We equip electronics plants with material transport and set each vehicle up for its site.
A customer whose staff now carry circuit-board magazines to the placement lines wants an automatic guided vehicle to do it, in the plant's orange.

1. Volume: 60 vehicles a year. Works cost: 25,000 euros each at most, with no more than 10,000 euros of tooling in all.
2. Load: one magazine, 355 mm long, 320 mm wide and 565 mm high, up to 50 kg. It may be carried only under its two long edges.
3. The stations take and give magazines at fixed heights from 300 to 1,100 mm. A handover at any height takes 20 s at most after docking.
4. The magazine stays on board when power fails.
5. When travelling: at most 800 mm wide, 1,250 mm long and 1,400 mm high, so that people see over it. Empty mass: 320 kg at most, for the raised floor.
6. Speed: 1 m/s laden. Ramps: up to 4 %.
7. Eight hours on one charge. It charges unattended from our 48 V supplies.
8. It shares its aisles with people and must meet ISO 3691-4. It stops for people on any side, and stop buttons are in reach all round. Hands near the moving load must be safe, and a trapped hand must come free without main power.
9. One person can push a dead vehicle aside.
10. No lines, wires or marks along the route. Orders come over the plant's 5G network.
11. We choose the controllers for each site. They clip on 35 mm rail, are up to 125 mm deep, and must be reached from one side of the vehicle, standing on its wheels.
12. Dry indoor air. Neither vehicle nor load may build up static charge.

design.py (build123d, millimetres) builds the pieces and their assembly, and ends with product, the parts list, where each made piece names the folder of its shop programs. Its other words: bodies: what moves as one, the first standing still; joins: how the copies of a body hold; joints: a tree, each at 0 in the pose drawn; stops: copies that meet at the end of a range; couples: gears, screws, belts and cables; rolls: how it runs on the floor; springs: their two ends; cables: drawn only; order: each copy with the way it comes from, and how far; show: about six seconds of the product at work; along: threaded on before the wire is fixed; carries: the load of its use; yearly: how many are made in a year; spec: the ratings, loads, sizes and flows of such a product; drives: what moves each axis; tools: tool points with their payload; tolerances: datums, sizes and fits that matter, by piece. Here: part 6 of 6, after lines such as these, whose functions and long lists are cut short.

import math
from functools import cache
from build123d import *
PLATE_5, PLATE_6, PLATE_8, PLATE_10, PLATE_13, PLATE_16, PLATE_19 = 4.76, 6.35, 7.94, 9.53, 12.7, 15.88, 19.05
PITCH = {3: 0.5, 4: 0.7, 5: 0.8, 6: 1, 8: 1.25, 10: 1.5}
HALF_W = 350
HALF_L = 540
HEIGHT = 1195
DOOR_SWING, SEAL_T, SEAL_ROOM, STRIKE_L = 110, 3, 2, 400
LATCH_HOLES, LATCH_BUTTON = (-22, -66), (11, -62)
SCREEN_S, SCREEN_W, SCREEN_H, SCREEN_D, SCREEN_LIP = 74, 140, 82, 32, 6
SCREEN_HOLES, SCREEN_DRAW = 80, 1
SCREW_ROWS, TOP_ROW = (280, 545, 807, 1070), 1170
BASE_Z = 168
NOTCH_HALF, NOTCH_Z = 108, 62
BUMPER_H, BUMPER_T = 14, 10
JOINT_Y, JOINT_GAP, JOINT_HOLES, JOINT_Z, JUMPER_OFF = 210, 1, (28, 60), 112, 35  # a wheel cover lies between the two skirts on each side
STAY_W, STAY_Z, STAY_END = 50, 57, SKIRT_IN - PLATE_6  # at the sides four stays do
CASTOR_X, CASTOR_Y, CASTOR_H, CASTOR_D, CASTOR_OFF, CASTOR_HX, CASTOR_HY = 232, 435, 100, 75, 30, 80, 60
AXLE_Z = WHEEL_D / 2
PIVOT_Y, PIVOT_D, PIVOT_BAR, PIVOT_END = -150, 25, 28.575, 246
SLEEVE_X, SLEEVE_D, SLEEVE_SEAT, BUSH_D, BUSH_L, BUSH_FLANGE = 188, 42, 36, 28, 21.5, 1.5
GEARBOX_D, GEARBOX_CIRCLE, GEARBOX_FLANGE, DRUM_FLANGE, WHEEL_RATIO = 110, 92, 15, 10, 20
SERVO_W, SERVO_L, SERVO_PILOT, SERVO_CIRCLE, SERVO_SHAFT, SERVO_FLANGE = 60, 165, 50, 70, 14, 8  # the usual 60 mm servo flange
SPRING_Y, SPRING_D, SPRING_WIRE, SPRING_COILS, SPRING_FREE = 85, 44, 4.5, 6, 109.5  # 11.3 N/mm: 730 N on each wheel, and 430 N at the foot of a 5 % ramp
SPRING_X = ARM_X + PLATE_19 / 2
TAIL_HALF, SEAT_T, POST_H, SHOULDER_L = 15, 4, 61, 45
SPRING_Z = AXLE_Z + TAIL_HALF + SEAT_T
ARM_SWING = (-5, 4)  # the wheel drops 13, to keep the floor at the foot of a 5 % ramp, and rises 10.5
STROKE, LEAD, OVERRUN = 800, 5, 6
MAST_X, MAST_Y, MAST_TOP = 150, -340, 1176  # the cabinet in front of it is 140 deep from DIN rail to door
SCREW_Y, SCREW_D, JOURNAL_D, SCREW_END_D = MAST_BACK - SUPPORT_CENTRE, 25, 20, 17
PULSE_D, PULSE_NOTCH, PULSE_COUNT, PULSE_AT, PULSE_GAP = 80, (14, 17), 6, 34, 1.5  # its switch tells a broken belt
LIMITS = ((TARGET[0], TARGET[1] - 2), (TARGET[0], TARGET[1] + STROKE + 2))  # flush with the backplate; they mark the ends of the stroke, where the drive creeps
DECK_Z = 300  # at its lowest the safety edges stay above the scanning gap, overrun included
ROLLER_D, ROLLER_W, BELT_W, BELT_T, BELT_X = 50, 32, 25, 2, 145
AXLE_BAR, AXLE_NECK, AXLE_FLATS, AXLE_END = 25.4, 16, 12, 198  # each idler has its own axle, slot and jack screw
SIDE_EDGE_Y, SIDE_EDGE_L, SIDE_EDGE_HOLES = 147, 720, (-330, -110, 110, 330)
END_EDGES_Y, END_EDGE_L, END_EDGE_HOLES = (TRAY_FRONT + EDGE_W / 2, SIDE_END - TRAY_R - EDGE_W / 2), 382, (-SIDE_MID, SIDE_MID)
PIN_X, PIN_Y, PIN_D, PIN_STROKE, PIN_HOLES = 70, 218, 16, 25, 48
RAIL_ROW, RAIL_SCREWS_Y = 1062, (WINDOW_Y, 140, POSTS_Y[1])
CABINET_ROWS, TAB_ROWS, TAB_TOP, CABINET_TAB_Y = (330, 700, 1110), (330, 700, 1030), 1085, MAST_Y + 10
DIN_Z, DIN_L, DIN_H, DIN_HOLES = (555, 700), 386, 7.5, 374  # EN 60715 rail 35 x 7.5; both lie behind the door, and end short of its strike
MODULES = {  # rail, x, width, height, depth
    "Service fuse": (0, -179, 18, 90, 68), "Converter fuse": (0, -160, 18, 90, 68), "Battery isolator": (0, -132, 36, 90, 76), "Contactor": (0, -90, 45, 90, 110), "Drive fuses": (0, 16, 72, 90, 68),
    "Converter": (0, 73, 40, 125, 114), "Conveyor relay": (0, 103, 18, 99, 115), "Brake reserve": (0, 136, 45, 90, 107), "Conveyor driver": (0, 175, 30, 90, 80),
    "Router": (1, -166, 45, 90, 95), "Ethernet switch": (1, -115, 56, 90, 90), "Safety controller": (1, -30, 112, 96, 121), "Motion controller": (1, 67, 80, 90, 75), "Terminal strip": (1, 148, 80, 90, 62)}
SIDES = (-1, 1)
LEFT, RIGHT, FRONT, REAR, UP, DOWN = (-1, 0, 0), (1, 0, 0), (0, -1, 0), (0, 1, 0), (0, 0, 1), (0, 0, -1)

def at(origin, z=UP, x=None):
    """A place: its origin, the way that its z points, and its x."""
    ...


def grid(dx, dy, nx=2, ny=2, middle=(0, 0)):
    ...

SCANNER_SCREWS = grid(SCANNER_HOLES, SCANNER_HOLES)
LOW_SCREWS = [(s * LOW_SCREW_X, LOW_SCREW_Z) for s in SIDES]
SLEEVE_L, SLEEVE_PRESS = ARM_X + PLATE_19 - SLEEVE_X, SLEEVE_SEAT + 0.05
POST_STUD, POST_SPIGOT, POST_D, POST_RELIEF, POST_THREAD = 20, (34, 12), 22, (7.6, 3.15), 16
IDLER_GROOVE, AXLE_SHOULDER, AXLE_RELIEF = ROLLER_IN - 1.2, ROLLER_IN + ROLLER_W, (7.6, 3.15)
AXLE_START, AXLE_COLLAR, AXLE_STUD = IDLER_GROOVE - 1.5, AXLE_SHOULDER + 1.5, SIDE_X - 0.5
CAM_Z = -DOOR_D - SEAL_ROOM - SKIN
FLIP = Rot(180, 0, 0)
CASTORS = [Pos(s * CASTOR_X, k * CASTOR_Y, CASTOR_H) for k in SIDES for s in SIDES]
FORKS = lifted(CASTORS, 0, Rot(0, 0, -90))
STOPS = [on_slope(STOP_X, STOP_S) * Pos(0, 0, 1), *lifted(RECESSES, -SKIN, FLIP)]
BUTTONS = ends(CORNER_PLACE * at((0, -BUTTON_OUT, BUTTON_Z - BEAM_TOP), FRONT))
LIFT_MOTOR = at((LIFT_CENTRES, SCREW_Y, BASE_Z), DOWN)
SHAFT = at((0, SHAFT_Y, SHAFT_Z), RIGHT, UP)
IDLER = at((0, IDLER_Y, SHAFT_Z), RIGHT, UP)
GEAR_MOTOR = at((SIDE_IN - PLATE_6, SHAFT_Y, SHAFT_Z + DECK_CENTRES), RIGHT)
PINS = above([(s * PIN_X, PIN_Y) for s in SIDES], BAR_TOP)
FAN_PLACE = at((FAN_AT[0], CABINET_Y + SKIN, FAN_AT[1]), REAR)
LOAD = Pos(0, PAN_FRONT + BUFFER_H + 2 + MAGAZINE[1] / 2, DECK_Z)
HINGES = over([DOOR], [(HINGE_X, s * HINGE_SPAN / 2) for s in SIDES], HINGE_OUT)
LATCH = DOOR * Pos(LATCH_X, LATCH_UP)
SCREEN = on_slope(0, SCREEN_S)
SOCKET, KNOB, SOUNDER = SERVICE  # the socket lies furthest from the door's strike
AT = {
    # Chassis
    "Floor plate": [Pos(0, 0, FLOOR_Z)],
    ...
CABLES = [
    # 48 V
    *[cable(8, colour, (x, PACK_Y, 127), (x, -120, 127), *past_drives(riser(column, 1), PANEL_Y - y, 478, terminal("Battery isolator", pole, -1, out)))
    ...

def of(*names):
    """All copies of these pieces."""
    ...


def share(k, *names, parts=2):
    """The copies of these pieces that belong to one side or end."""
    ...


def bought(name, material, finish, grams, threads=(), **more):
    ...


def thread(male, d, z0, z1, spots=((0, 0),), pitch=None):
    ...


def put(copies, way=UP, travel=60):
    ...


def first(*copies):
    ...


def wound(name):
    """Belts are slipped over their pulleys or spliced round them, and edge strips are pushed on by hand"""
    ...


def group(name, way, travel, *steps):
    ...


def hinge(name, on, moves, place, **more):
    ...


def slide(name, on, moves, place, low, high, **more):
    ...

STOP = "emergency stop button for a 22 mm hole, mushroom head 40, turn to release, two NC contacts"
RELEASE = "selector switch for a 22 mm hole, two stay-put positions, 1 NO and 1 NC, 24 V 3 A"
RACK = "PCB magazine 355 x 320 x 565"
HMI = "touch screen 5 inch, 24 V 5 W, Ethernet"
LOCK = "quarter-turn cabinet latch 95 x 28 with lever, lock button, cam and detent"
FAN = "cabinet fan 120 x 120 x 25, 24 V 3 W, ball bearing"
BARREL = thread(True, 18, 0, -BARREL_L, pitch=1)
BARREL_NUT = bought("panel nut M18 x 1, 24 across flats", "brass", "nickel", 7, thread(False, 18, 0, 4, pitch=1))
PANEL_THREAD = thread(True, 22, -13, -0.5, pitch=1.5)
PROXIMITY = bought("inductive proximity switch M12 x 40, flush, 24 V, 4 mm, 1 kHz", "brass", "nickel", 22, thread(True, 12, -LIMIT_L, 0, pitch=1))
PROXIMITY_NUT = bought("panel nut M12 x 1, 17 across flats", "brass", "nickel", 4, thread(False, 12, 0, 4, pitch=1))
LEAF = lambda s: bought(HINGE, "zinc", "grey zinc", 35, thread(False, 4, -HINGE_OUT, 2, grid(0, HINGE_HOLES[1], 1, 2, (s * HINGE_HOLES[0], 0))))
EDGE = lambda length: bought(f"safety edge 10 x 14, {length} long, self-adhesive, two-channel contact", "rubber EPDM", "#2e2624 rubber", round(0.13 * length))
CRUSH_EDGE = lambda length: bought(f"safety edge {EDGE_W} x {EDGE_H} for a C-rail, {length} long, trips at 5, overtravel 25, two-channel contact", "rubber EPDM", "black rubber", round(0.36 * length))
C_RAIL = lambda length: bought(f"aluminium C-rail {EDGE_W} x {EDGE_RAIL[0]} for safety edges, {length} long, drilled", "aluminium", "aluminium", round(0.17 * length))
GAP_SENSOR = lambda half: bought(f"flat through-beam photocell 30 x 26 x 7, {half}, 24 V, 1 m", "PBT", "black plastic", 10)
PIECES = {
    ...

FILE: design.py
    "Magazine": bought(RACK, "aluminium", "aluminium", 3400, prop=True), "Magazine wall": bought(RACK, "PP", "black plastic", 1000, prop=True),
    "Battery": bought("lithium iron phosphate battery 48 V 30 Ah, 1440 Wh, 60 A and 120 A for 10 s, with 80 A fuse, BMS protection with an input for the power button, thermistor, CAN and two sunk handles", "steel", "#27415f paint", 16500),
    "Safety scanner": bought("safety laser scanner 270 degrees, 3 m protective field, scan plane 65 above its foot, Ethernet data, 24 V 6 W", "aluminium", "black plastic", 520, thread(False, 5, 0, 9, SCANNER_SCREWS)),
    "Junction box": bought("sensor and actuator junction box, 8 keyed M8 sockets, 24 V", "PBT", "#e0c020 plastic", 130),
    "Ultrasonic sensor": bought("ultrasonic distance sensor M18, 24 V, paintable face", "PBT", "#c85812 plastic", 25, BARREL),
    "Load photocell": bought("diffuse photocell M18, 24 V", "PBT", "black plastic", 25, BARREL),
    "Push button": bought("stainless push button M18, momentary, 24 V (power on in front, reset at the rear)", "stainless steel 304", "stainless steel", 25, BARREL),
    "Antenna": bought("5G stub antenna with ground plate, M18 stud", "ABS", "black plastic", 55, thread(True, 18, 0, -14, pitch=1)),
    "Push button nut": BARREL_NUT, "Sensor nut": BARREL_NUT, "Photocell nut": BARREL_NUT, "Antenna nut": BARREL_NUT,
    "Limit switch": PROXIMITY, "Pulse switch": PROXIMITY, "Limit switch nut": PROXIMITY_NUT, "Pulse switch nut": PROXIMITY_NUT,
    "Brake release switch": bought(RELEASE, "pa6", "black plastic", 35, PANEL_THREAD), "Brake release knob": bought(RELEASE, "pa6", "#b3261e plastic", 6),
    "Sounder": bought("piezo sounder for a 22 mm hole, 24 V 20 mA, 85 dB", "pa6", "black plastic", 20, PANEL_THREAD),
    "Service socket": bought("keyed two-pole panel socket for a 22 mm hole, 60 V 30 A, touch-proof", "pa6", "#2c6e9e plastic", 30, PANEL_THREAD),
    "Service nut": bought("panel nut M22 x 1.5, 29 across", "pa6", "grey plastic", 4, thread(False, 22, 0, 6, pitch=1.5)),
    "Height sensor": bought("through-beam photocell 22 x 30 x 14, 24 V", "PBT", "black plastic", 15), "Gap emitter": GAP_SENSOR("emitter"), "Gap receiver": GAP_SENSOR("receiver"),
    "Docking camera": bought("docking code camera with optical station link, 24 V 4 W", "aluminium", "black paint", 180),
    "Corner bumper": EDGE(550), "Middle bumper": EDGE(2 * NOTCH_HALF), "Side bumper": EDGE(2 * (JOINT_Y - JOINT_GAP)),
    "Apron edge": CRUSH_EDGE(END_EDGE_L), "Side edge": CRUSH_EDGE(SIDE_EDGE_L), "Carriage edge": CRUSH_EDGE(END_EDGE_L), "Side edge rail": C_RAIL(SIDE_EDGE_L), "End edge rail": C_RAIL(END_EDGE_L),
    "Emergency stop body": bought(STOP, "pa6", "black plastic", 14, PANEL_THREAD), "Emergency stop head": bought(STOP, "pa6", "#b3261e plastic", 14),
    "Emergency stop nut": bought(STOP, "pa6", "grey plastic", 4, thread(False, 22, 0, 6, pitch=1.5)), "Emergency stop contacts": bought(STOP, "pa6", "grey plastic", 28),
    "Legend plate": bought("yellow backing plate 46 x 46 for a 22 mm stop button", "ABS", "#f0b845 plastic", 2),
    "Touch screen": bought(HMI, "ABS", "black plastic", 280, thread(False, 4, -SCREEN_D, 8 - SCREEN_D, grid(SCREEN_HOLES, 0, 2, 1))), "Screen glass": bought(HMI, "glass", "#5b82d6 plastic", 20),
    "Hinge fixed leaf": LEAF(-1), "Hinge door leaf": LEAF(1),
    "Latch body": bought(LOCK, "zinc", "chrome", 95, thread(False, 4, 0, 5.3, [(0, v) for v in LATCH_HOLES])),
    "Latch handle": bought(LOCK, "zinc", "chrome", 55, thread(False, 4, CAM_Z - 2.9, CAM_Z + 7.1)), "Latch cam": bought(LOCK, "steel", "zinc steel", 22),
    "Servo drive": bought("low-voltage servo drive 48 V, 15 A, 40 A peak, 24 V logic supply, CANopen, safe torque off, brake output with release input, encoder output", "aluminium", "#26292e paint", 550),
    "Navigation computer": bought("fanless navigation computer with gyro, 24 V 25 W", "aluminium", "#565b63 paint", 850),
    "Fan frame": bought(FAN, "PBT", "black plastic", 102), "Fan rotor": bought(FAN, "PBT", "dark grey plastic", 70),
    "DIN rail": bought(f"DIN rail EN 60715 35 x 7.5, {DIN_L} long", "steel", "zinc steel", 127),
    "Converter fuse": bought("fuse holder 10 x 38 for DIN rail, with a 10 A DC fuse", "PA6", "white plastic", 70),
    "Service fuse": bought("fuse holder 10 x 38 for DIN rail, with a 25 A DC fuse and blocking diode", "PA6", "white plastic", 90),
    "Battery isolator": bought("two-pole DC isolator 60 V 100 A with a 63 A fuse, terminals for 25 mm2, for DIN rail", "PA6", "white plastic", 320),
    "Contactor": bought("safety contactor 48 V DC 100 A with mirror contact and precharge resistor, coil 24 V, for DIN rail", "PA6", "#44474c plastic", 520),
    "Drive fuses": bought("two-pole distribution block 60 V 125 A, 16 mm2 in, three ways out with 20 A DC fuses, for DIN rail", "PA6", "white plastic", 330),
    "Brake reserve": bought("buffer module 24 V 3 A with a 0.8 Ah NiMH battery, charger and fuse, for DIN rail", "PA6", "#44474c plastic", 480),
    "Conveyor relay": bought("safety relay 24 V 6 A, two paths, each of two force-guided contacts in series, with feedback contact, for DIN rail", "PA6", "#f0c818 plastic", 130),
    "Converter": bought("DC-DC converter 48 V to 24 V, 10 A, for DIN rail", "aluminium", "aluminium", 620),
    "Safety controller": bought("modular safety controller PL e, 24 V, 40 inputs, 12 outputs of 1 A, two safe encoder inputs, Ethernet, for DIN rail", "PA6", "#f0c818 plastic", 620),
    "Conveyor driver": bought("brushless motor driver 24 V 5 A, CANopen, for DIN rail", "PA6", "#2c6e9e plastic", 150),
    "Terminal strip": bought("three-level terminal blocks for 24 V and signals, 60 ways, with earth terminal and blade fuses, for DIN rail", "PA6", "grey plastic", 340),
    "Ethernet switch": bought("Ethernet switch, 8 ports with passive PoE, 24 V 4 W, for DIN rail", "aluminium", "#3d5266 paint", 350),
    "Router": bought("5G router, 24 V 8 W, for DIN rail", "aluminium", "#26292e paint", 380),
    "Motion controller": bought("vehicle motion controller with CAN, 24 inputs and 8 outputs, 24 V 6 W, for DIN rail", "PA6", "#6d7278 plastic", 340),
}
PIECES["Lift backplate"]["threads"] = thread(False, 12, 0, PLATE_13, LIMITS, pitch=1)
PIECES["Mast foot"]["threads"] = thread(False, 12, 0, PLATE_13, [(0, SCREW_Y - MAST_Y - PULSE_AT)], pitch=1)
PIECES["Idler axle"]["threads"] = thread(True, 10, AXLE_END, AXLE_STUD + AXLE_RELIEF[1])
PIECES["Spring post"]["threads"] = thread(True, 10, -POST_STUD, -POST_RELIEF[1])
PIECES["Suspension arm"]["threads"] = [{"male": False, "d": 10, "pitch": PITCH[10], "from": [SPRING_Y, TAIL_HALF, PLATE_19 / 2], "to": [SPRING_Y, -TAIL_HALF, PLATE_19 / 2]}]

HANDS = ("left", "right")  # as seen from the front
CORNERS = ("front left", "front right", "rear left", "rear right")
STOP_NAMES = ("top", "front", "rear", "left wall", "right wall", "left side", "right side")
IN_OUT = ((RIGHT, LEFT), (LEFT, RIGHT))
BODIES, JOINTS, JOINS, COUPLES, STOPS_AT, SPRINGS = {"frame": []}, [], [], [], [], []
join = lambda how, a, *others: JOINS.extend([a, b, how] for b in others)

for k, hand in enumerate(HANDS):
    n, x = k + 1, SIDES[k] * SPRING_X
    BODIES[f"{hand} arm"] = share(k, "Suspension arm", "Pivot sleeve", "Pivot bush", "Hub gearbox housing", "Gearbox screw", "Wheel motor", "Wheel motor screw", "Spring post", "Droop screw")
    BODIES[f"{hand} wheel"] = share(k, "Hub gearbox output", "Wheel rim", "Tyre", "Rim screw")
    BODIES[f"{hand} rotor"] = share(k, "Wheel motor rotor", "Hub gearbox input")
    axle = at((x, 0, AXLE_Z), RIGHT)
    JOINTS += [hinge(f"{hand} suspension", "frame", f"{hand} arm", at((x, PIVOT_Y, AXLE_Z), RIGHT), range=list(ARM_SWING)),
               hinge(f"{hand} wheel", f"{hand} arm", f"{hand} wheel", axle), hinge(f"{hand} rotor", f"{hand} arm", f"{hand} rotor", axle)]
    COUPLES.append({"follows": f"{hand} rotor", "drive": f"{hand} wheel", "ratio": -WHEEL_RATIO, "between": [f"Hub gearbox input-{n}", f"Hub gearbox output-{n}"], "unit": True})
    STOPS_AT += [{"joint": f"{hand} suspension", "at": angle, "between": [f"{piece}-{n}", f"Spring cap-{n}"]} for angle, piece in zip(ARM_SWING, ("Droop screw", "Spring post"))]
    SPRINGS.append({"copy": f"Wheel spring-{n}", "from": ["frame", [x, SPRING_Y, BASE_Z]], "to": [f"{hand} arm", [x, SPRING_Y, SPRING_Z]]})
    join("press", f"Pivot sleeve-{n}", f"Suspension arm-{n}", *share(k, "Pivot bush"))  # the bushes are sold oversize, and drawn as fitted
for k, corner in enumerate(CORNERS):
    BODIES[f"{corner} fork"], BODIES[f"{corner} castor"] = [f"Castor fork-{k + 1}"], [f"Castor wheel-{k + 1}"]
    JOINTS += [hinge(f"{corner} swivel", "frame", f"{corner} fork", CASTORS[k]), hinge(f"{corner} castor", f"{corner} fork", f"{corner} castor", FORKS[k] * at((-CASTOR_OFF, 0, CASTOR_D / 2 - CASTOR_H), REAR))]

BODIES["deck"] = of("Ball nut", "Nut bracket", "Ball nut screw", "Lift buffer", "Rail block", "Carriage plate", "Carriage screw", "Bracket screw", "Target screw", "Target nut", "Conveyor side", "Side screw",
                    "Cross bar", "Cross bar screw", "Slider bed", "Bed screw", "Shaft bearing outer", "Idler axle", "Idler bearing inner", "Idler circlip", "Idler washer", "Idler nut", "Idler jack screw",
                    "Conveyor belt", "Gear motor", "Gear motor plate", "Gear motor screw", "Gear plate washer", "Gear plate screw", "Deck drive belt", "Guard standoff", "Guard screw", "Belt guard",
                    "Deck pan", "Pan screw", "Load buffer", "Buffer nut", "Stop solenoid", "Solenoid screw", "Load photocell", "Photocell nut", "Load guide", "Guide screw", "Guide mouth", "Mouth screw",
                    "Deck tray", "Tray grommet", "Side edge rail", "End edge rail", "Edge screw", "Side edge", "Apron edge", "Carriage edge",
                    "Gap emitter", "Gap receiver", "Gap spacer", "Gap screw", "Gap grommet", "Deck grommet", "Chain bracket", "Chain bracket screw")
BODIES["deck"] += share(2, "Junction box", "Junction screw", parts=3) + share(1, "Energy chain end", "Chain screw", "Chain clinch nut") + of("Cable clip")[3:] + of("Clip screw")[3:]
BODIES["lift screw"] = of("Ball screw", "Fixed bearing rings", "Lock nut", "Pulse wheel", "Screw pulley", "Screw end washer", "Screw end screw", "Head bearing inner", "Head circlip", "Brake rotor", "Brake circlip") + ["Pulley set screw-1"]
BODIES["lift rotor"] = of("Lift motor rotor", "Lift motor pulley", "Motor end sleeve", "Motor end washer", "Motor end screw") + ["Pulley set screw-2"]
BODIES["conveyor shaft"] = of("Drive shaft", "Key", "Drive pulley", "Shaft bearing inner", "Shaft circlip", "Shaft pulley") + ["Pulley set screw-3"]
BODIES["conveyor rotor"] = of("Gear motor shaft", "Gear motor pulley") + ["Pulley set screw-4"]
BODIES["magazine"] = of("Magazine", "Magazine wall")
BODIES["door"] = of("Door", "Hinge door leaf", "Latch body", "Latch screw") + share(1, "Hinge backing", "Hinge screw")
BODIES["latch"] = of("Latch handle", "Latch cam", "Cam screw")
BODIES["fan"], BODIES["release knob"] = of("Fan rotor"), of("Brake release knob")
PINS_DOWN = {f"{hand} stop": -PIN_STROKE for hand in HANDS}
JOINTS += [slide("lift", "frame", "deck", AT["Ball nut"][0], 0, STROKE), hinge("lift screw", "frame", "lift screw", AT["Ball screw"][0]), hinge("lift rotor", "frame", "lift rotor", at(LIFT_MOTOR.position)),
           hinge("conveyor", "deck", "conveyor shaft", SHAFT), hinge("conveyor rotor", "deck", "conveyor rotor", GEAR_MOTOR),
           slide("magazine", "deck", "magazine", at(LOAD.position, REAR), 0, 760, loose=True, after=PINS_DOWN),
           hinge("door", "frame", "door", at(HINGES[0].position, DOWN), range=[0, DOOR_SWING], after={"latch": 90}, holds_by="hand"),
           hinge("latch", "door", "latch", LATCH, range=[0, 90], holds_by=["Latch handle-1", "Latch body-1"]), hinge("fan", "frame", "fan", FAN_PLACE),
           hinge("brake release", "frame", "release knob", KNOB, range=[0, 90], holds_by=["Brake release knob-1", "Brake release switch-1"])]
COUPLES += [{"follows": "lift screw", "drive": "lift", "ratio": -360 / LEAD, "between": ["Ball screw-1", "Ball nut-1"], "unit": True},
            {"follows": "lift rotor", "drive": "lift screw", "between": ["Lift motor pulley-1", "Screw pulley-1"], "belt": "Lift belt-1"},
            {"follows": "conveyor rotor", "drive": "conveyor", "between": ["Gear motor pulley-1", "Shaft pulley-1"], "belt": "Deck drive belt-1"}]
STOPS_AT.append({"joint": "door", "at": DOOR_SWING, "between": ["Hinge door leaf-1", "Hinge fixed leaf-1"]})
for k, hand in enumerate(HANDS):
    n = k + 1
    BODIES[f"{hand} idler"], BODIES[f"{hand} stop"] = share(k, "Idler pulley", "Idler bearing outer"), share(k, "Stop pin")
    JOINTS += [hinge(f"{hand} idler", "deck", f"{hand} idler", IDLER * Pos(0, 0, SIDES[k] * BELT_X)), slide(f"{hand} stop", "deck", f"{hand} stop", PINS[k], -PIN_STROKE, 0)]
    COUPLES.append({"follows": f"{hand} idler", "drive": "conveyor", "between": [f"Idler pulley-{n}", f"Drive pulley-{n}"], "belt": f"Conveyor belt-{n}"})
    join("press", f"Idler pulley-{n}", *share(k, "Idler bearing outer"))
    join("weld", f"Web-{n}", *of("Floor plate", "Bulkhead", "Pivot shaft", "Castor beam", "Top plate"))  # MIG fillets
    join("weld", "Top plate-1", *share(k, "Sill"))
    join("weld", f"Bulkhead-{n}", "Floor plate-1")
    for stay, plate in zip(share(k, "Skirt stay"), share(k, "Stay plate")):
        join("weld", stay, f"Web-{n}", plate)
        join("weld", plate, "Top plate-1")
    join("weld", f"Mast post-{n}", "Mast foot-1")
    join("weld", f"Frame foot-{n}", *share(k, "Front post", "Side post"))
    join("weld", f"Side rail-{n}", *share(k, "Front post", "Side post", "Top post"))
    holders = [f"Front post-{n}"] * (2 * len(SCREW_ROWS) + 1) + [post for post in share(k, "Side post") for _ in SCREW_ROWS[:3]] + [f"Side rail-{n}"] * len(RAIL_SCREWS_Y) + [f"Top post-{n}"]
    for holder, nut in zip(holders + [f"Front post-{n}"] * len(CABINET_ROWS), share(k, "Side rivet nut", "Back rivet nut")):
        join("crimp", holder, nut)  # upset behind the tube's wall by the setting tool
    join("press", f"Nose bracket-{n}", *share(k, "Nose clinch nut"))
    join("snap", f"Web-{n}", *share(k, "Front web grommet", "Prow grommet"))
    join("weld", f"{hand.title()} wall-1", f"{hand.title()} wall cap-1")  # TIG, ground flush
    join("weld", f"Skirt-{n}", f"Button recess-{n}", *share(k, "Skirt corner", "Skirt rib"))
    join("weld", f"{hand.title()} wall-1", f"Button recess-{n + 2}", f"Button recess-{n + 4}")
    join("snap", f"Side edge rail-{n}", f"Side edge-{n}")
    join("snap", f"Conveyor side-{n}", f"Gap grommet-{n}")
    join("glue", f"Wheel cover-{n}", f"Side bumper-{n}")
    join("glue", f"Glazing tape-{n}", f"{hand.title()} wall-1", f"Window pane-{n}")
    join("glue", f"Skirt-{n}", *share(k, "Corner bumper", "Middle bumper", "Light guide"))
for k, name in enumerate(STOP_NAMES):
    BODIES[f"{name} stop button"] = [f"Emergency stop head-{k + 1}"]
    JOINTS.append(slide(f"{name} stop button", "frame", f"{name} stop button", STOPS[k] * FLIP, 0, 5, holds_by=[f"Emergency stop head-{k + 1}", f"Emergency stop body-{k + 1}"]))
join("weld", "Front shell-1", *of("Screen panel", "Handle pocket", "Door strike"), "Hinge backing-1")
join("weld", "Door-1", "Hinge backing-2")
join("glue", "Door strike-1", "Door seal-1")
join("press", "Front shell-1", *of("Cover clinch nut"))  # clinch nuts hold by the sheet that flows into their groove
join("press", "Cabinet back-1", *of("Top clinch nut", "Fan clinch nut"), *share(0, "Chain clinch nut"))
join("press", "Chain bracket-1", *share(1, "Chain clinch nut"))
join("weld", "Cabinet back-1", "Chain trough-1")  # spot welds
join("weld", "Mast foot-1", "Jack lug-1")
join("snap", "End edge rail-1", "Carriage edge-1")
join("snap", "End edge rail-2", "Apron edge-1")
join("snap", "Deck tray-1", "Tray grommet-1")
join("press", "Cabinet shelf-1", *of("Shelf clinch nut"))
join("press", "Electrical panel-1", *of("Panel clinch nut", "Board clinch nut"))
join("press", "Top plate-1", *of("Mast dowel"))
join("snap", "Web-1", "Rear web grommet-1")
join("snap", "Top plate-1", *of("Light grommet"))
join("snap", "Conveyor side-1", "Deck grommet-1")
join("snap", "Cabinet back-1", *of("Grommet", "Chain grommet", "Crank plug", "Crank clip", "Prop clip"))
for holder in of("Crank clip"):
    join("snap", holder, "Hand crank-1")
join("snap", "Prop clip-1", "Prop pin-1")
join("press", "Drive shaft-1", *of("Shaft bearing inner"))
join("press", "Ball screw-1", "Head bearing inner-1")
for name, (rail, *_) in MODULES.items():
    join("snap", f"DIN rail-{rail + 1}", *of(name))

ORDER = [first("Floor plate-1"), put(of("Web"), UP, 140), put(of("Bulkhead"), UP, 140), put("Pivot shaft-1", RIGHT, 500), put(of("Castor beam"), DOWN, 90), put("Top plate-1"), put(of("Sill"))]
ORDER += [put(of("Stay plate"), DOWN, 20), *[{"put": share(k, "Skirt stay"), "path": [[0, -STAY_W, 0], [s * HALF_W, 0, 0]]} for k, s in enumerate(SIDES)], put(of("Mast dowel"), UP, 25)]
ORDER += [put(share(k, "Front web grommet", "Prow grommet"), out, 12) for k, (_, out) in enumerate(IN_OUT)] + [put("Rear web grommet-1", LEFT, 12), put(of("Light grommet"), UP, 12), wound("Bulkhead edging")]
ORDER += [put(of(name)[:3], LEFT, 20) for name in ("Clip standoff", "Cable clip", "Clip screw")]
ORDER += [put(share(k, "Castor plate", "Castor fork", "Castor wheel", parts=4), DOWN, 110) for k in range(4)]

ORDER += [{"put": [screw for k, screw in enumerate(of("Castor screw")) if SIDES[k // 2 % 2] == s], "path": [[0, 0, -14], [6 * s, 0, 0], [0, 0, -90]]} for s in SIDES]  # past the axle's nut
for k, (inward, out) in enumerate(IN_OUT):
    one = lambda *names: share(k, *names)
    ORDER += group(f"{HANDS[k]} drive unit", out, 320, first(*one("Suspension arm")), put(one("Pivot sleeve"), inward), put(one("Pivot bush")[0], inward, 30), put(one("Pivot bush")[1], out, 30),
                   put(one("Hub gearbox housing", "Hub gearbox input", "Hub gearbox output"), out), put(one("Gearbox screw"), inward, 35), put(one("Wheel motor", "Wheel motor rotor"), inward),
                   put(one("Wheel motor screw"), inward, 25), put(one("Wheel rim", "Tyre"), out), put(one("Rim screw"), out), put(one("Spring post"), UP, 30))
    ORDER.append(put(one("Pivot circlip"), out, 10))
ORDER += [put(of("Wheel spring"), UP, 90), put(of("Spring cap"), UP, 30), put(of("Spring cap screw"), UP, 20), put(of("Droop screw")), put("Battery-1", UP, 150), put(of("Battery screw"), UP, 150)]
ORDER += group("charging nose", DOWN, 80, first("Nose bracket-1"), put(share(0, "Nose clinch nut"), REAR, 10), put("Contact block-1", FRONT), put(share(0, "Block screw"), FRONT), put(of("Charging contact"), FRONT),
               *[put(copies, REAR, 20) for copies in (of("Contact washer"), share(0, "Contact nut"), of("Cable lug"), share(1, "Contact nut"))])
ORDER += group("camera nose", DOWN, 80, first("Nose bracket-2"), put(share(1, "Nose clinch nut"), FRONT, 10), put("Docking camera-1", REAR), put(share(1, "Block screw"), REAR))
ORDER.append(put(of("Nose screw"), DOWN, 20))
for k, (way, back) in enumerate(((FRONT, REAR), (REAR, FRONT))):
    one = lambda *names: share(k, *names)
    stop = lambda name: [f"Emergency stop {name}-{k + 2}"]
    face = lambda frame, s: [s * v for v in frame.z_axis.direction]
    aside = list(130 * BUTTONS[k].x_axis.direction)  # along the back of the button's bracket
    ORDER += [put(f"Junction box-{k + 1}", way, 100), put(share(k, "Junction screw", parts=3), UP, 35), put(one("Button bracket"), UP, 2), {"put": one("Button bracket screw"), "path": [[0, 0, 10], aside]},
              put(one("Push button"), face(BUTTONS[k], 1), 30), {"put": one("Push button nut"), "path": [face(BUTTONS[k], -26), aside]}]
    ORDER += group(f"{('front', 'rear')[k]} skirt", way, 350, first(*one("Skirt")), put(one("Skirt corner"), DOWN, 20), put([f"Button recess-{k + 1}", *one("Skirt rib")], back),
                   put(stop("body") + stop("head"), way), put(stop("nut"), back, 20), put(stop("contacts"), back),
                   put(one("Ultrasonic sensor"), way, 30), put(one("Sensor nut"), back, 30), put(one("Corner bumper"), DOWN, 20), put(one("Middle bumper"), way, 20))
    ORDER.append(put(one("Skirt screw"), UP, 10))
    for stud, collar in zip(one("Levelling stud"), one("Levelling nut")):
        ORDER += group(stud.lower(), UP, 90, first(stud), put(collar, DOWN, 20))
    ORDER += group(f"{('front', 'rear')[k]} scanner", UP, 100, first(*one("Scanner plate")), put(one("Safety scanner")), put(one("Scanner screw"), DOWN, 20)) + [put(one("Scanner nut"), UP, 90)]
for k, (_, out) in enumerate(IN_OUT):
    ORDER += group(f"{HANDS[k]} wheel cover", out, 40, first(*share(1 - k, "Wheel cover")), put(share(1 - k, "Side bumper"), out, 20)) + [put(share(k, "Joint screw"), out, 12)]
ORDER += [put(of(name), UP, 20) for name in ("Light washer", "Light board", "Light screw", "Light guide")]
# The slide is built on the bench: rails and bearing blocks against their shoulders. The nut's screws are tightened last, with the nut run down to the fixed bearing
SLIDE = [first("Lift backplate-1"), *[put(share(k, "Profile rail"), REAR) for k in (0, 1)], put(of("Rail screw"), REAR, 30), put(of("Rail block")[::2], UP, 1000), put(of("Rail block")[1::2], UP, 900),
         *group("screw and bearings", FRONT, 90, first("Ball screw-1", "Ball nut-1"), put("Nut bracket-1", UP, 930), put(of("Ball nut screw"), DOWN, 30), put("Lift buffer-1", DOWN, 15), put("Lift buffer-2", UP, 15),
                put(of("Fixed bearing housing", "Fixed bearing rings"), DOWN, 100), put("Lock nut-1", DOWN),
                put("Head block-1", UP, 50), put(of("Head bearing inner", "Head bearing outer"), UP, 45), put("Head circlip-1", UP, 30)),
         put(of("Fixed bearing screw"), FRONT), put(of("Head screw"), REAR, 30), put(of("Screw brake", "Brake rotor")), put("Brake circlip-1", UP, 25), put(of("Brake screw"), UP, 50),
         *[{"put": [f"Slot cover-{k + 1}"], "path": [[s * 30, 0, 0], [0, 60, 0]]} for k, s in enumerate(SIDES)], put(of("Slot cover screw"), REAR, 15),
         put(of("Limit switch"), FRONT), put(of("Limit switch nut"), FRONT, 35)]
ORDER += group("mast", UP, 80, first("Mast foot-1"), put(of("Mast post")), put("Jack lug-1"), wound("Foot edging"),
               put("Lift motor plate-1", DOWN), put(of("Jack block", "Motor plate washer"), UP, 20), put(of("Jack block screw", "Motor plate screw"), UP, 40),
               *group("jack", LEFT, 30, first("Jack screw-1"), put("Jack nut-1", RIGHT, 30)),
               put(of("Lift motor", "Lift motor rotor")), put(of("Lift motor screw"), UP, 15), put("Pulse switch-1"), put("Pulse switch nut-1", UP, 30),
               {"group": "slide", "steps": SLIDE}, {"put": ["@slide"], "path": [[0, 0, 70], [0, 150, 0]]}, put(of("Backplate screw"), REAR, 25),
               *group("carriage", REAR, 60, first("Carriage plate-1"), *group("target", FRONT, 20, first("Target screw-1"), put("Target nut-1", REAR, 30))),
               put(of("Carriage screw", "Bracket screw"), REAR, 35),
               put("Pulse wheel-1", DOWN, 40), put(of("Screw pulley", "Lift motor pulley"), DOWN), *[put(f"Pulley set screw-{k + 1}", AT["Pulley set screw"][k].z_axis.direction, 20) for k in (0, 1)],
               put("Motor end sleeve-1", DOWN, 10), put(of("Screw end washer", "Motor end washer"), DOWN, 10), put(of("Screw end screw", "Motor end screw"), DOWN, 20), wound("Lift belt"))
ORDER += [put(of("Mast bolt"), UP, 25), put("Belt lid-1", REAR, 60), put("Battery lid-1"), put(of("Lid screw"), UP, 10)]


def idler(k):
    inward, out = IN_OUT[k]
    bearings = [put([f"Idler bearing {ring}-{2 * k + j + 1}" for ring in ("inner", "outer")], way, 15) for j, way in enumerate((inward, out))]
    return group(f"{HANDS[k]} idler", inward, 40, first(f"Idler axle-{k + 1}"), *group(f"{HANDS[k]} idler pulley", inward, 60, first(f"Idler pulley-{k + 1}"), *bearings), put(f"Idler circlip-{k + 1}", inward, 15))


ORDER += group("conveyor", REAR, 60, first("Conveyor side-1"), put(of("Cross bar"), RIGHT), put(share(0, "Cross bar screw"), LEFT, 30),
               *group("drive shaft", RIGHT, 60, first("Drive shaft-1"), put(of("Key")[:2], UP, 10), put("Drive pulley-1", LEFT, 70), put("Drive pulley-2", RIGHT, 100)),
               put(of("Slider bed")), put(of("Bed screw"), UP, 25), put("Conveyor side-2", RIGHT), put(share(1, "Cross bar screw"), RIGHT, 30), *idler(0), *idler(1),
               *[put(share(k, *names), out, 45) for names in (("Shaft bearing inner", "Shaft bearing outer"), ("Shaft circlip",), ("Idler washer",), ("Idler nut",)) for k, (_, out) in enumerate(IN_OUT)],
               put(of("Idler jack screw"), REAR, 45), wound("Conveyor belt"), put("Deck grommet-1", LEFT, 20),
               *group("gear motor", LEFT, 60, first("Gear motor plate-1"), put(of("Gear motor", "Gear motor shaft"), LEFT), put(of("Gear motor screw"), RIGHT, 20)),
               put(of("Gear plate washer"), RIGHT, 10), put(of("Gear plate screw"), RIGHT, 25), put("Key-3", UP, 10), put(of("Shaft pulley", "Gear motor pulley"), RIGHT),
               *[put(f"Pulley set screw-{k + 1}", AT["Pulley set screw"][k].z_axis.direction, 20) for k in (2, 3)], wound("Deck drive belt"),
               put(of("Guard standoff"), RIGHT, 15), put("Belt guard-1", RIGHT), put(of("Guard screw"), RIGHT, 10),
               *group("chain bracket", LEFT, 30, first("Chain bracket-1"), put(share(1, "Chain clinch nut"), FRONT, 10)), put(of("Chain bracket screw"), LEFT, 15),
               put("Energy chain end-2", REAR, 20), put(share(1, "Chain screw"), REAR, 20), put(of("Cable clip")[3:], DOWN, 20), put(of("Clip screw")[3:], DOWN, 15),
               *group("pan", UP, 100, first("Deck pan-1"), *[put(share(k, "Stop solenoid", "Stop pin"), DOWN) for k in (0, 1)], put(of("Solenoid screw"), UP, 15), put(of("Load photocell"), UP, 30),
                      put(of("Photocell nut"), DOWN, 30), put(of("Load buffer"), REAR, 15), put(of("Buffer nut"), FRONT, 10)),
               put(of("Pan screw"), UP, 15), *[put(share(k, name), inward, 25) for name in ("Load guide", "Guide screw") for k, (inward, _) in enumerate(IN_OUT)],
               put(of("Guide mouth"), UP, 50), put(of("Mouth screw"), UP, 45),
               *[put(copies, out, 25) for k, (_, out) in enumerate(IN_OUT) for copies in (share(k, "Gap grommet", "Gap spacer"), of("Gap emitter", "Gap receiver")[k], share(k, "Gap screw"))],
               *group("tray", DOWN, 60, first("Deck tray-1"), put("Tray grommet-1", UP, 10)), put(of("Side edge rail"), DOWN, 20), put(of("End edge rail"), DOWN, 20), put(of("Edge screw"), DOWN, 20),
               put(of("Side edge"), DOWN, 50), put(of("Carriage edge", "Apron edge"), DOWN, 50))
ORDER += [put(of("Side screw"), FRONT, 32), put("Junction box-3", REAR, 30), put(share(2, "Junction screw", parts=3), REAR, 35)]
ORDER += group("cabinet back", UP, 1050, first("Cabinet back-1"), put(of("Top clinch nut"), DOWN, 10), put(of("Fan clinch nut") + share(0, "Chain clinch nut"), FRONT, 10), put("Chain trough-1", REAR),
               put(of("Grommet", "Chain grommet"), REAR, 10), put("Crank plug-1", UP, 10),
               put(of("Crank clip", "Prop clip"), REAR, 10), put("Energy chain end-1", REAR, 40), put(share(0, "Chain screw"), REAR, 40))
for k, (inward, out) in enumerate(IN_OUT):
    one = lambda *names: share(k, *names)
    ORDER.append(put(one("Cabinet tab screw"), out, 10))
    ORDER += group(f"{HANDS[k]} side frame", out, 120, first(*one("Frame foot")), put(one("Front post", "Side post")), put(one("Side rail")), put(one("Top post")),
                   put(one("Side rivet nut"), out, 15), put(one("Back rivet nut"), REAR, 15))
    ORDER += [put(one("Frame screw"), UP, 22), put(one("Cabinet back screw"), REAR, 18), put(one("Height sensor"), inward, 20), put(one("Height sensor screw"), inward, 25)]
ORDER += [put("Hand crank-1", REAR, 30), put("Prop pin-1", REAR, 30)]  # they hang over the frame screws
ORDER += [put(of("Fan frame", "Fan rotor"), REAR), put("Fan guard-1", REAR), put(of("Fan screw"), REAR)]
ORDER += group("shelf", FRONT, 120, first("Cabinet shelf-1"), put(of("Shelf clinch nut"), REAR, 10)) + [put(of("Shelf screw", "Panel standoff"), FRONT, 10)]
ORDER += group("electrical panel", FRONT, 150, first("Electrical panel-1"), put(of("Panel clinch nut", "Board clinch nut"), REAR, 10), wound("Panel edging"),
               put(of("Servo drive", "Navigation computer", "DIN rail", "Board standoff", "Service standoff"), FRONT), put("Output board-1", FRONT),
               *group("service plate", FRONT, 60, first("Service plate-1"), put(of("Brake release switch", "Brake release knob"), FRONT), put(of("Sounder", "Service socket"), FRONT), put(of("Service nut"), REAR, 40)),
               put(of("Drive screw", "Computer screw", "DIN rail screw", "Board screw", "Service screw"), FRONT), put(of(*MODULES), FRONT))
ORDER.append(put(of("Panel screw"), FRONT, 10))
OFF_SLOPE, INTO_SLOPE = SCREEN.z_axis.direction, -SCREEN.z_axis.direction
ORDER += group("front", FRONT, 200, first("Front shell-1"), put("Screen panel-1"), put(of("Handle pocket", "Door strike") + ["Hinge backing-1"], REAR), put(of("Cover clinch nut"), REAR, 10), put("Door seal-1", FRONT, 20),
               put(of("Handle"), FRONT), put(of("Handle backing"), REAR, 10), put(of("Handle screw"), REAR, 20),
               *group("door", FRONT, 40, first("Door-1"), put("Hinge backing-2", REAR, 20), *[put(share(k, "Hinge fixed leaf", "Hinge door leaf", parts=2), FRONT) for k in (0, 1)], put(of("Latch body", "Latch handle"), FRONT),
                      put(share(1, "Hinge screw") + of("Latch screw"), REAR, 18)),
               put(share(0, "Hinge screw"), REAR, 18), put("Latch cam-1", REAR, 10), put("Cam screw-1", REAR, 15), put("Service cover-1", FRONT), put(of("Cover screw"), FRONT, 10),
               put(of("Touch screen", "Screen glass"), OFF_SLOPE), put("Screen clamp-1", INTO_SLOPE, 40), put(of("Screen screw"), INTO_SLOPE, 10),
               put("Legend plate-1", OFF_SLOPE), put(["Emergency stop body-1", "Emergency stop head-1"], OFF_SLOPE), put("Emergency stop nut-1", INTO_SLOPE, 20), put("Emergency stop contacts-1", INTO_SLOPE, 20),
               put(of("Antenna")), put(of("Antenna nut"), DOWN, 15))
ORDER += [put(share(k, "Shell screw"), out, 18) for k, (_, out) in enumerate(IN_OUT)]
ORDER += [put(of("Short shell screw")[:len(LOW_SCREWS)], FRONT, 18), put(of("Short shell screw")[len(LOW_SCREWS):], UP, 18)]
for k, (inward, out) in enumerate(IN_OUT):
    wall = f"{HANDS[k].title()} wall"
    stop = lambda name: [f"Emergency stop {name}-{k + 4}"]
    flank = lambda name: [f"Emergency stop {name}-{k + 6}"]
    ORDER += group(wall.lower(), out, 160, first(f"{wall}-1"), put(f"{wall} cap-1"), put(f"Button recess-{k + 3}", FRONT), put(f"Button recess-{k + 5}", inward), put(f"Glazing tape-{k + 1}", inward), put(f"Window pane-{k + 1}", inward),
                   put(stop("body") + stop("head"), REAR), put(stop("nut"), FRONT, 20), put(stop("contacts"), FRONT),
                   put(flank("body") + flank("head"), out), put(flank("nut"), inward, 20), put(flank("contacts"), inward))
    ORDER.append(put(share(k, "Wall screw"), out, 18))
ORDER += group("magazine", UP, 1000, first("Magazine-1", *of("Magazine wall")))  # in use it runs in on the belts from the rear

product = {
    "name": "Magazine carrier AGV",
    "yearly": 60,
    "pieces": PIECES, "bodies": BODIES, "joins": JOINS, "joints": JOINTS, "stops": STOPS_AT, "couples": COUPLES, "springs": SPRINGS, "cables": CABLES, "order": ORDER,
    "rolls": {"along": list(FRONT), "wheels": [[f"{hand} wheel", f"Tyre-{k + 1}"] for k, hand in enumerate(HANDS)] + [[f"{corner} castor", f"Castor wheel-{k + 1}"] for k, corner in enumerate(CORNERS)]},
    "drives": [*[{"joint": f"{hand} wheel", "by": [f"Wheel motor-{k + 1}", f"Wheel motor rotor-{k + 1}"], "rated": 23, "peak": 60, "speed": 764, "brake": True} for k, hand in enumerate(HANDS)],
               {"joint": "lift", "by": ["Lift motor-1", "Lift motor rotor-1"], "rated": 2100, "peak": 6000, "speed": 100, "brake": True},
               {"joint": "conveyor", "by": ["Gear motor-1", "Gear motor shaft-1"], "rated": 5, "peak": 6, "speed": 450},
               *[{"joint": f"{hand} stop", "by": [f"Stop solenoid-{k + 1}", f"Stop pin-{k + 1}"], "rated": 4, "peak": 20, "speed": 200} for k, hand in enumerate(HANDS)]],  # 20 N only when fully pulled in
    "tools": [{"on": "Deck pan-1", "at": [0, LOAD.position.Y, DECK_Z], "payload_kg": 50}],  # the load lies on the two belts, either side of the pan
    "carries": [{"on": of("Slider bed"), "newtons": 500}],
    "show": [{"move": {"roll": 500}, "seconds": 1.5}, {"move": {"lift": 650}, "light": True, "seconds": 2}, {"move": PINS_DOWN, "seconds": 0.4},
             {"move": {"conveyor": math.degrees(300 / (ROLLER_D / 2 + BELT_T)), "magazine": 300}, "seconds": 2}],
    "tolerances": {"Pivot sleeve": {"features": [{"at": [SLEEVE_PRESS / 2, 0, SLEEVE_L - PLATE_19 / 2], "size": "js6"}, {"at": [0, 0, SLEEVE_L / 2], "d": BUSH_D, "size": "H7"}]},
                   "Suspension arm": {"features": [{"at": [x, 0, PLATE_19 / 2], "d": d, "size": "H7"} for x, d in ((0, SERVO_PILOT), (PIVOT_Y, SLEEVE_SEAT))]}},
    "spec": {"size": [2 * (HALF_W + BUMPER_T), 2 * (HALF_L + BUMPER_T), HEIGHT + 42], "grams": 260000, "volts": 48, "watts": 170, "run_hours": 8},
}
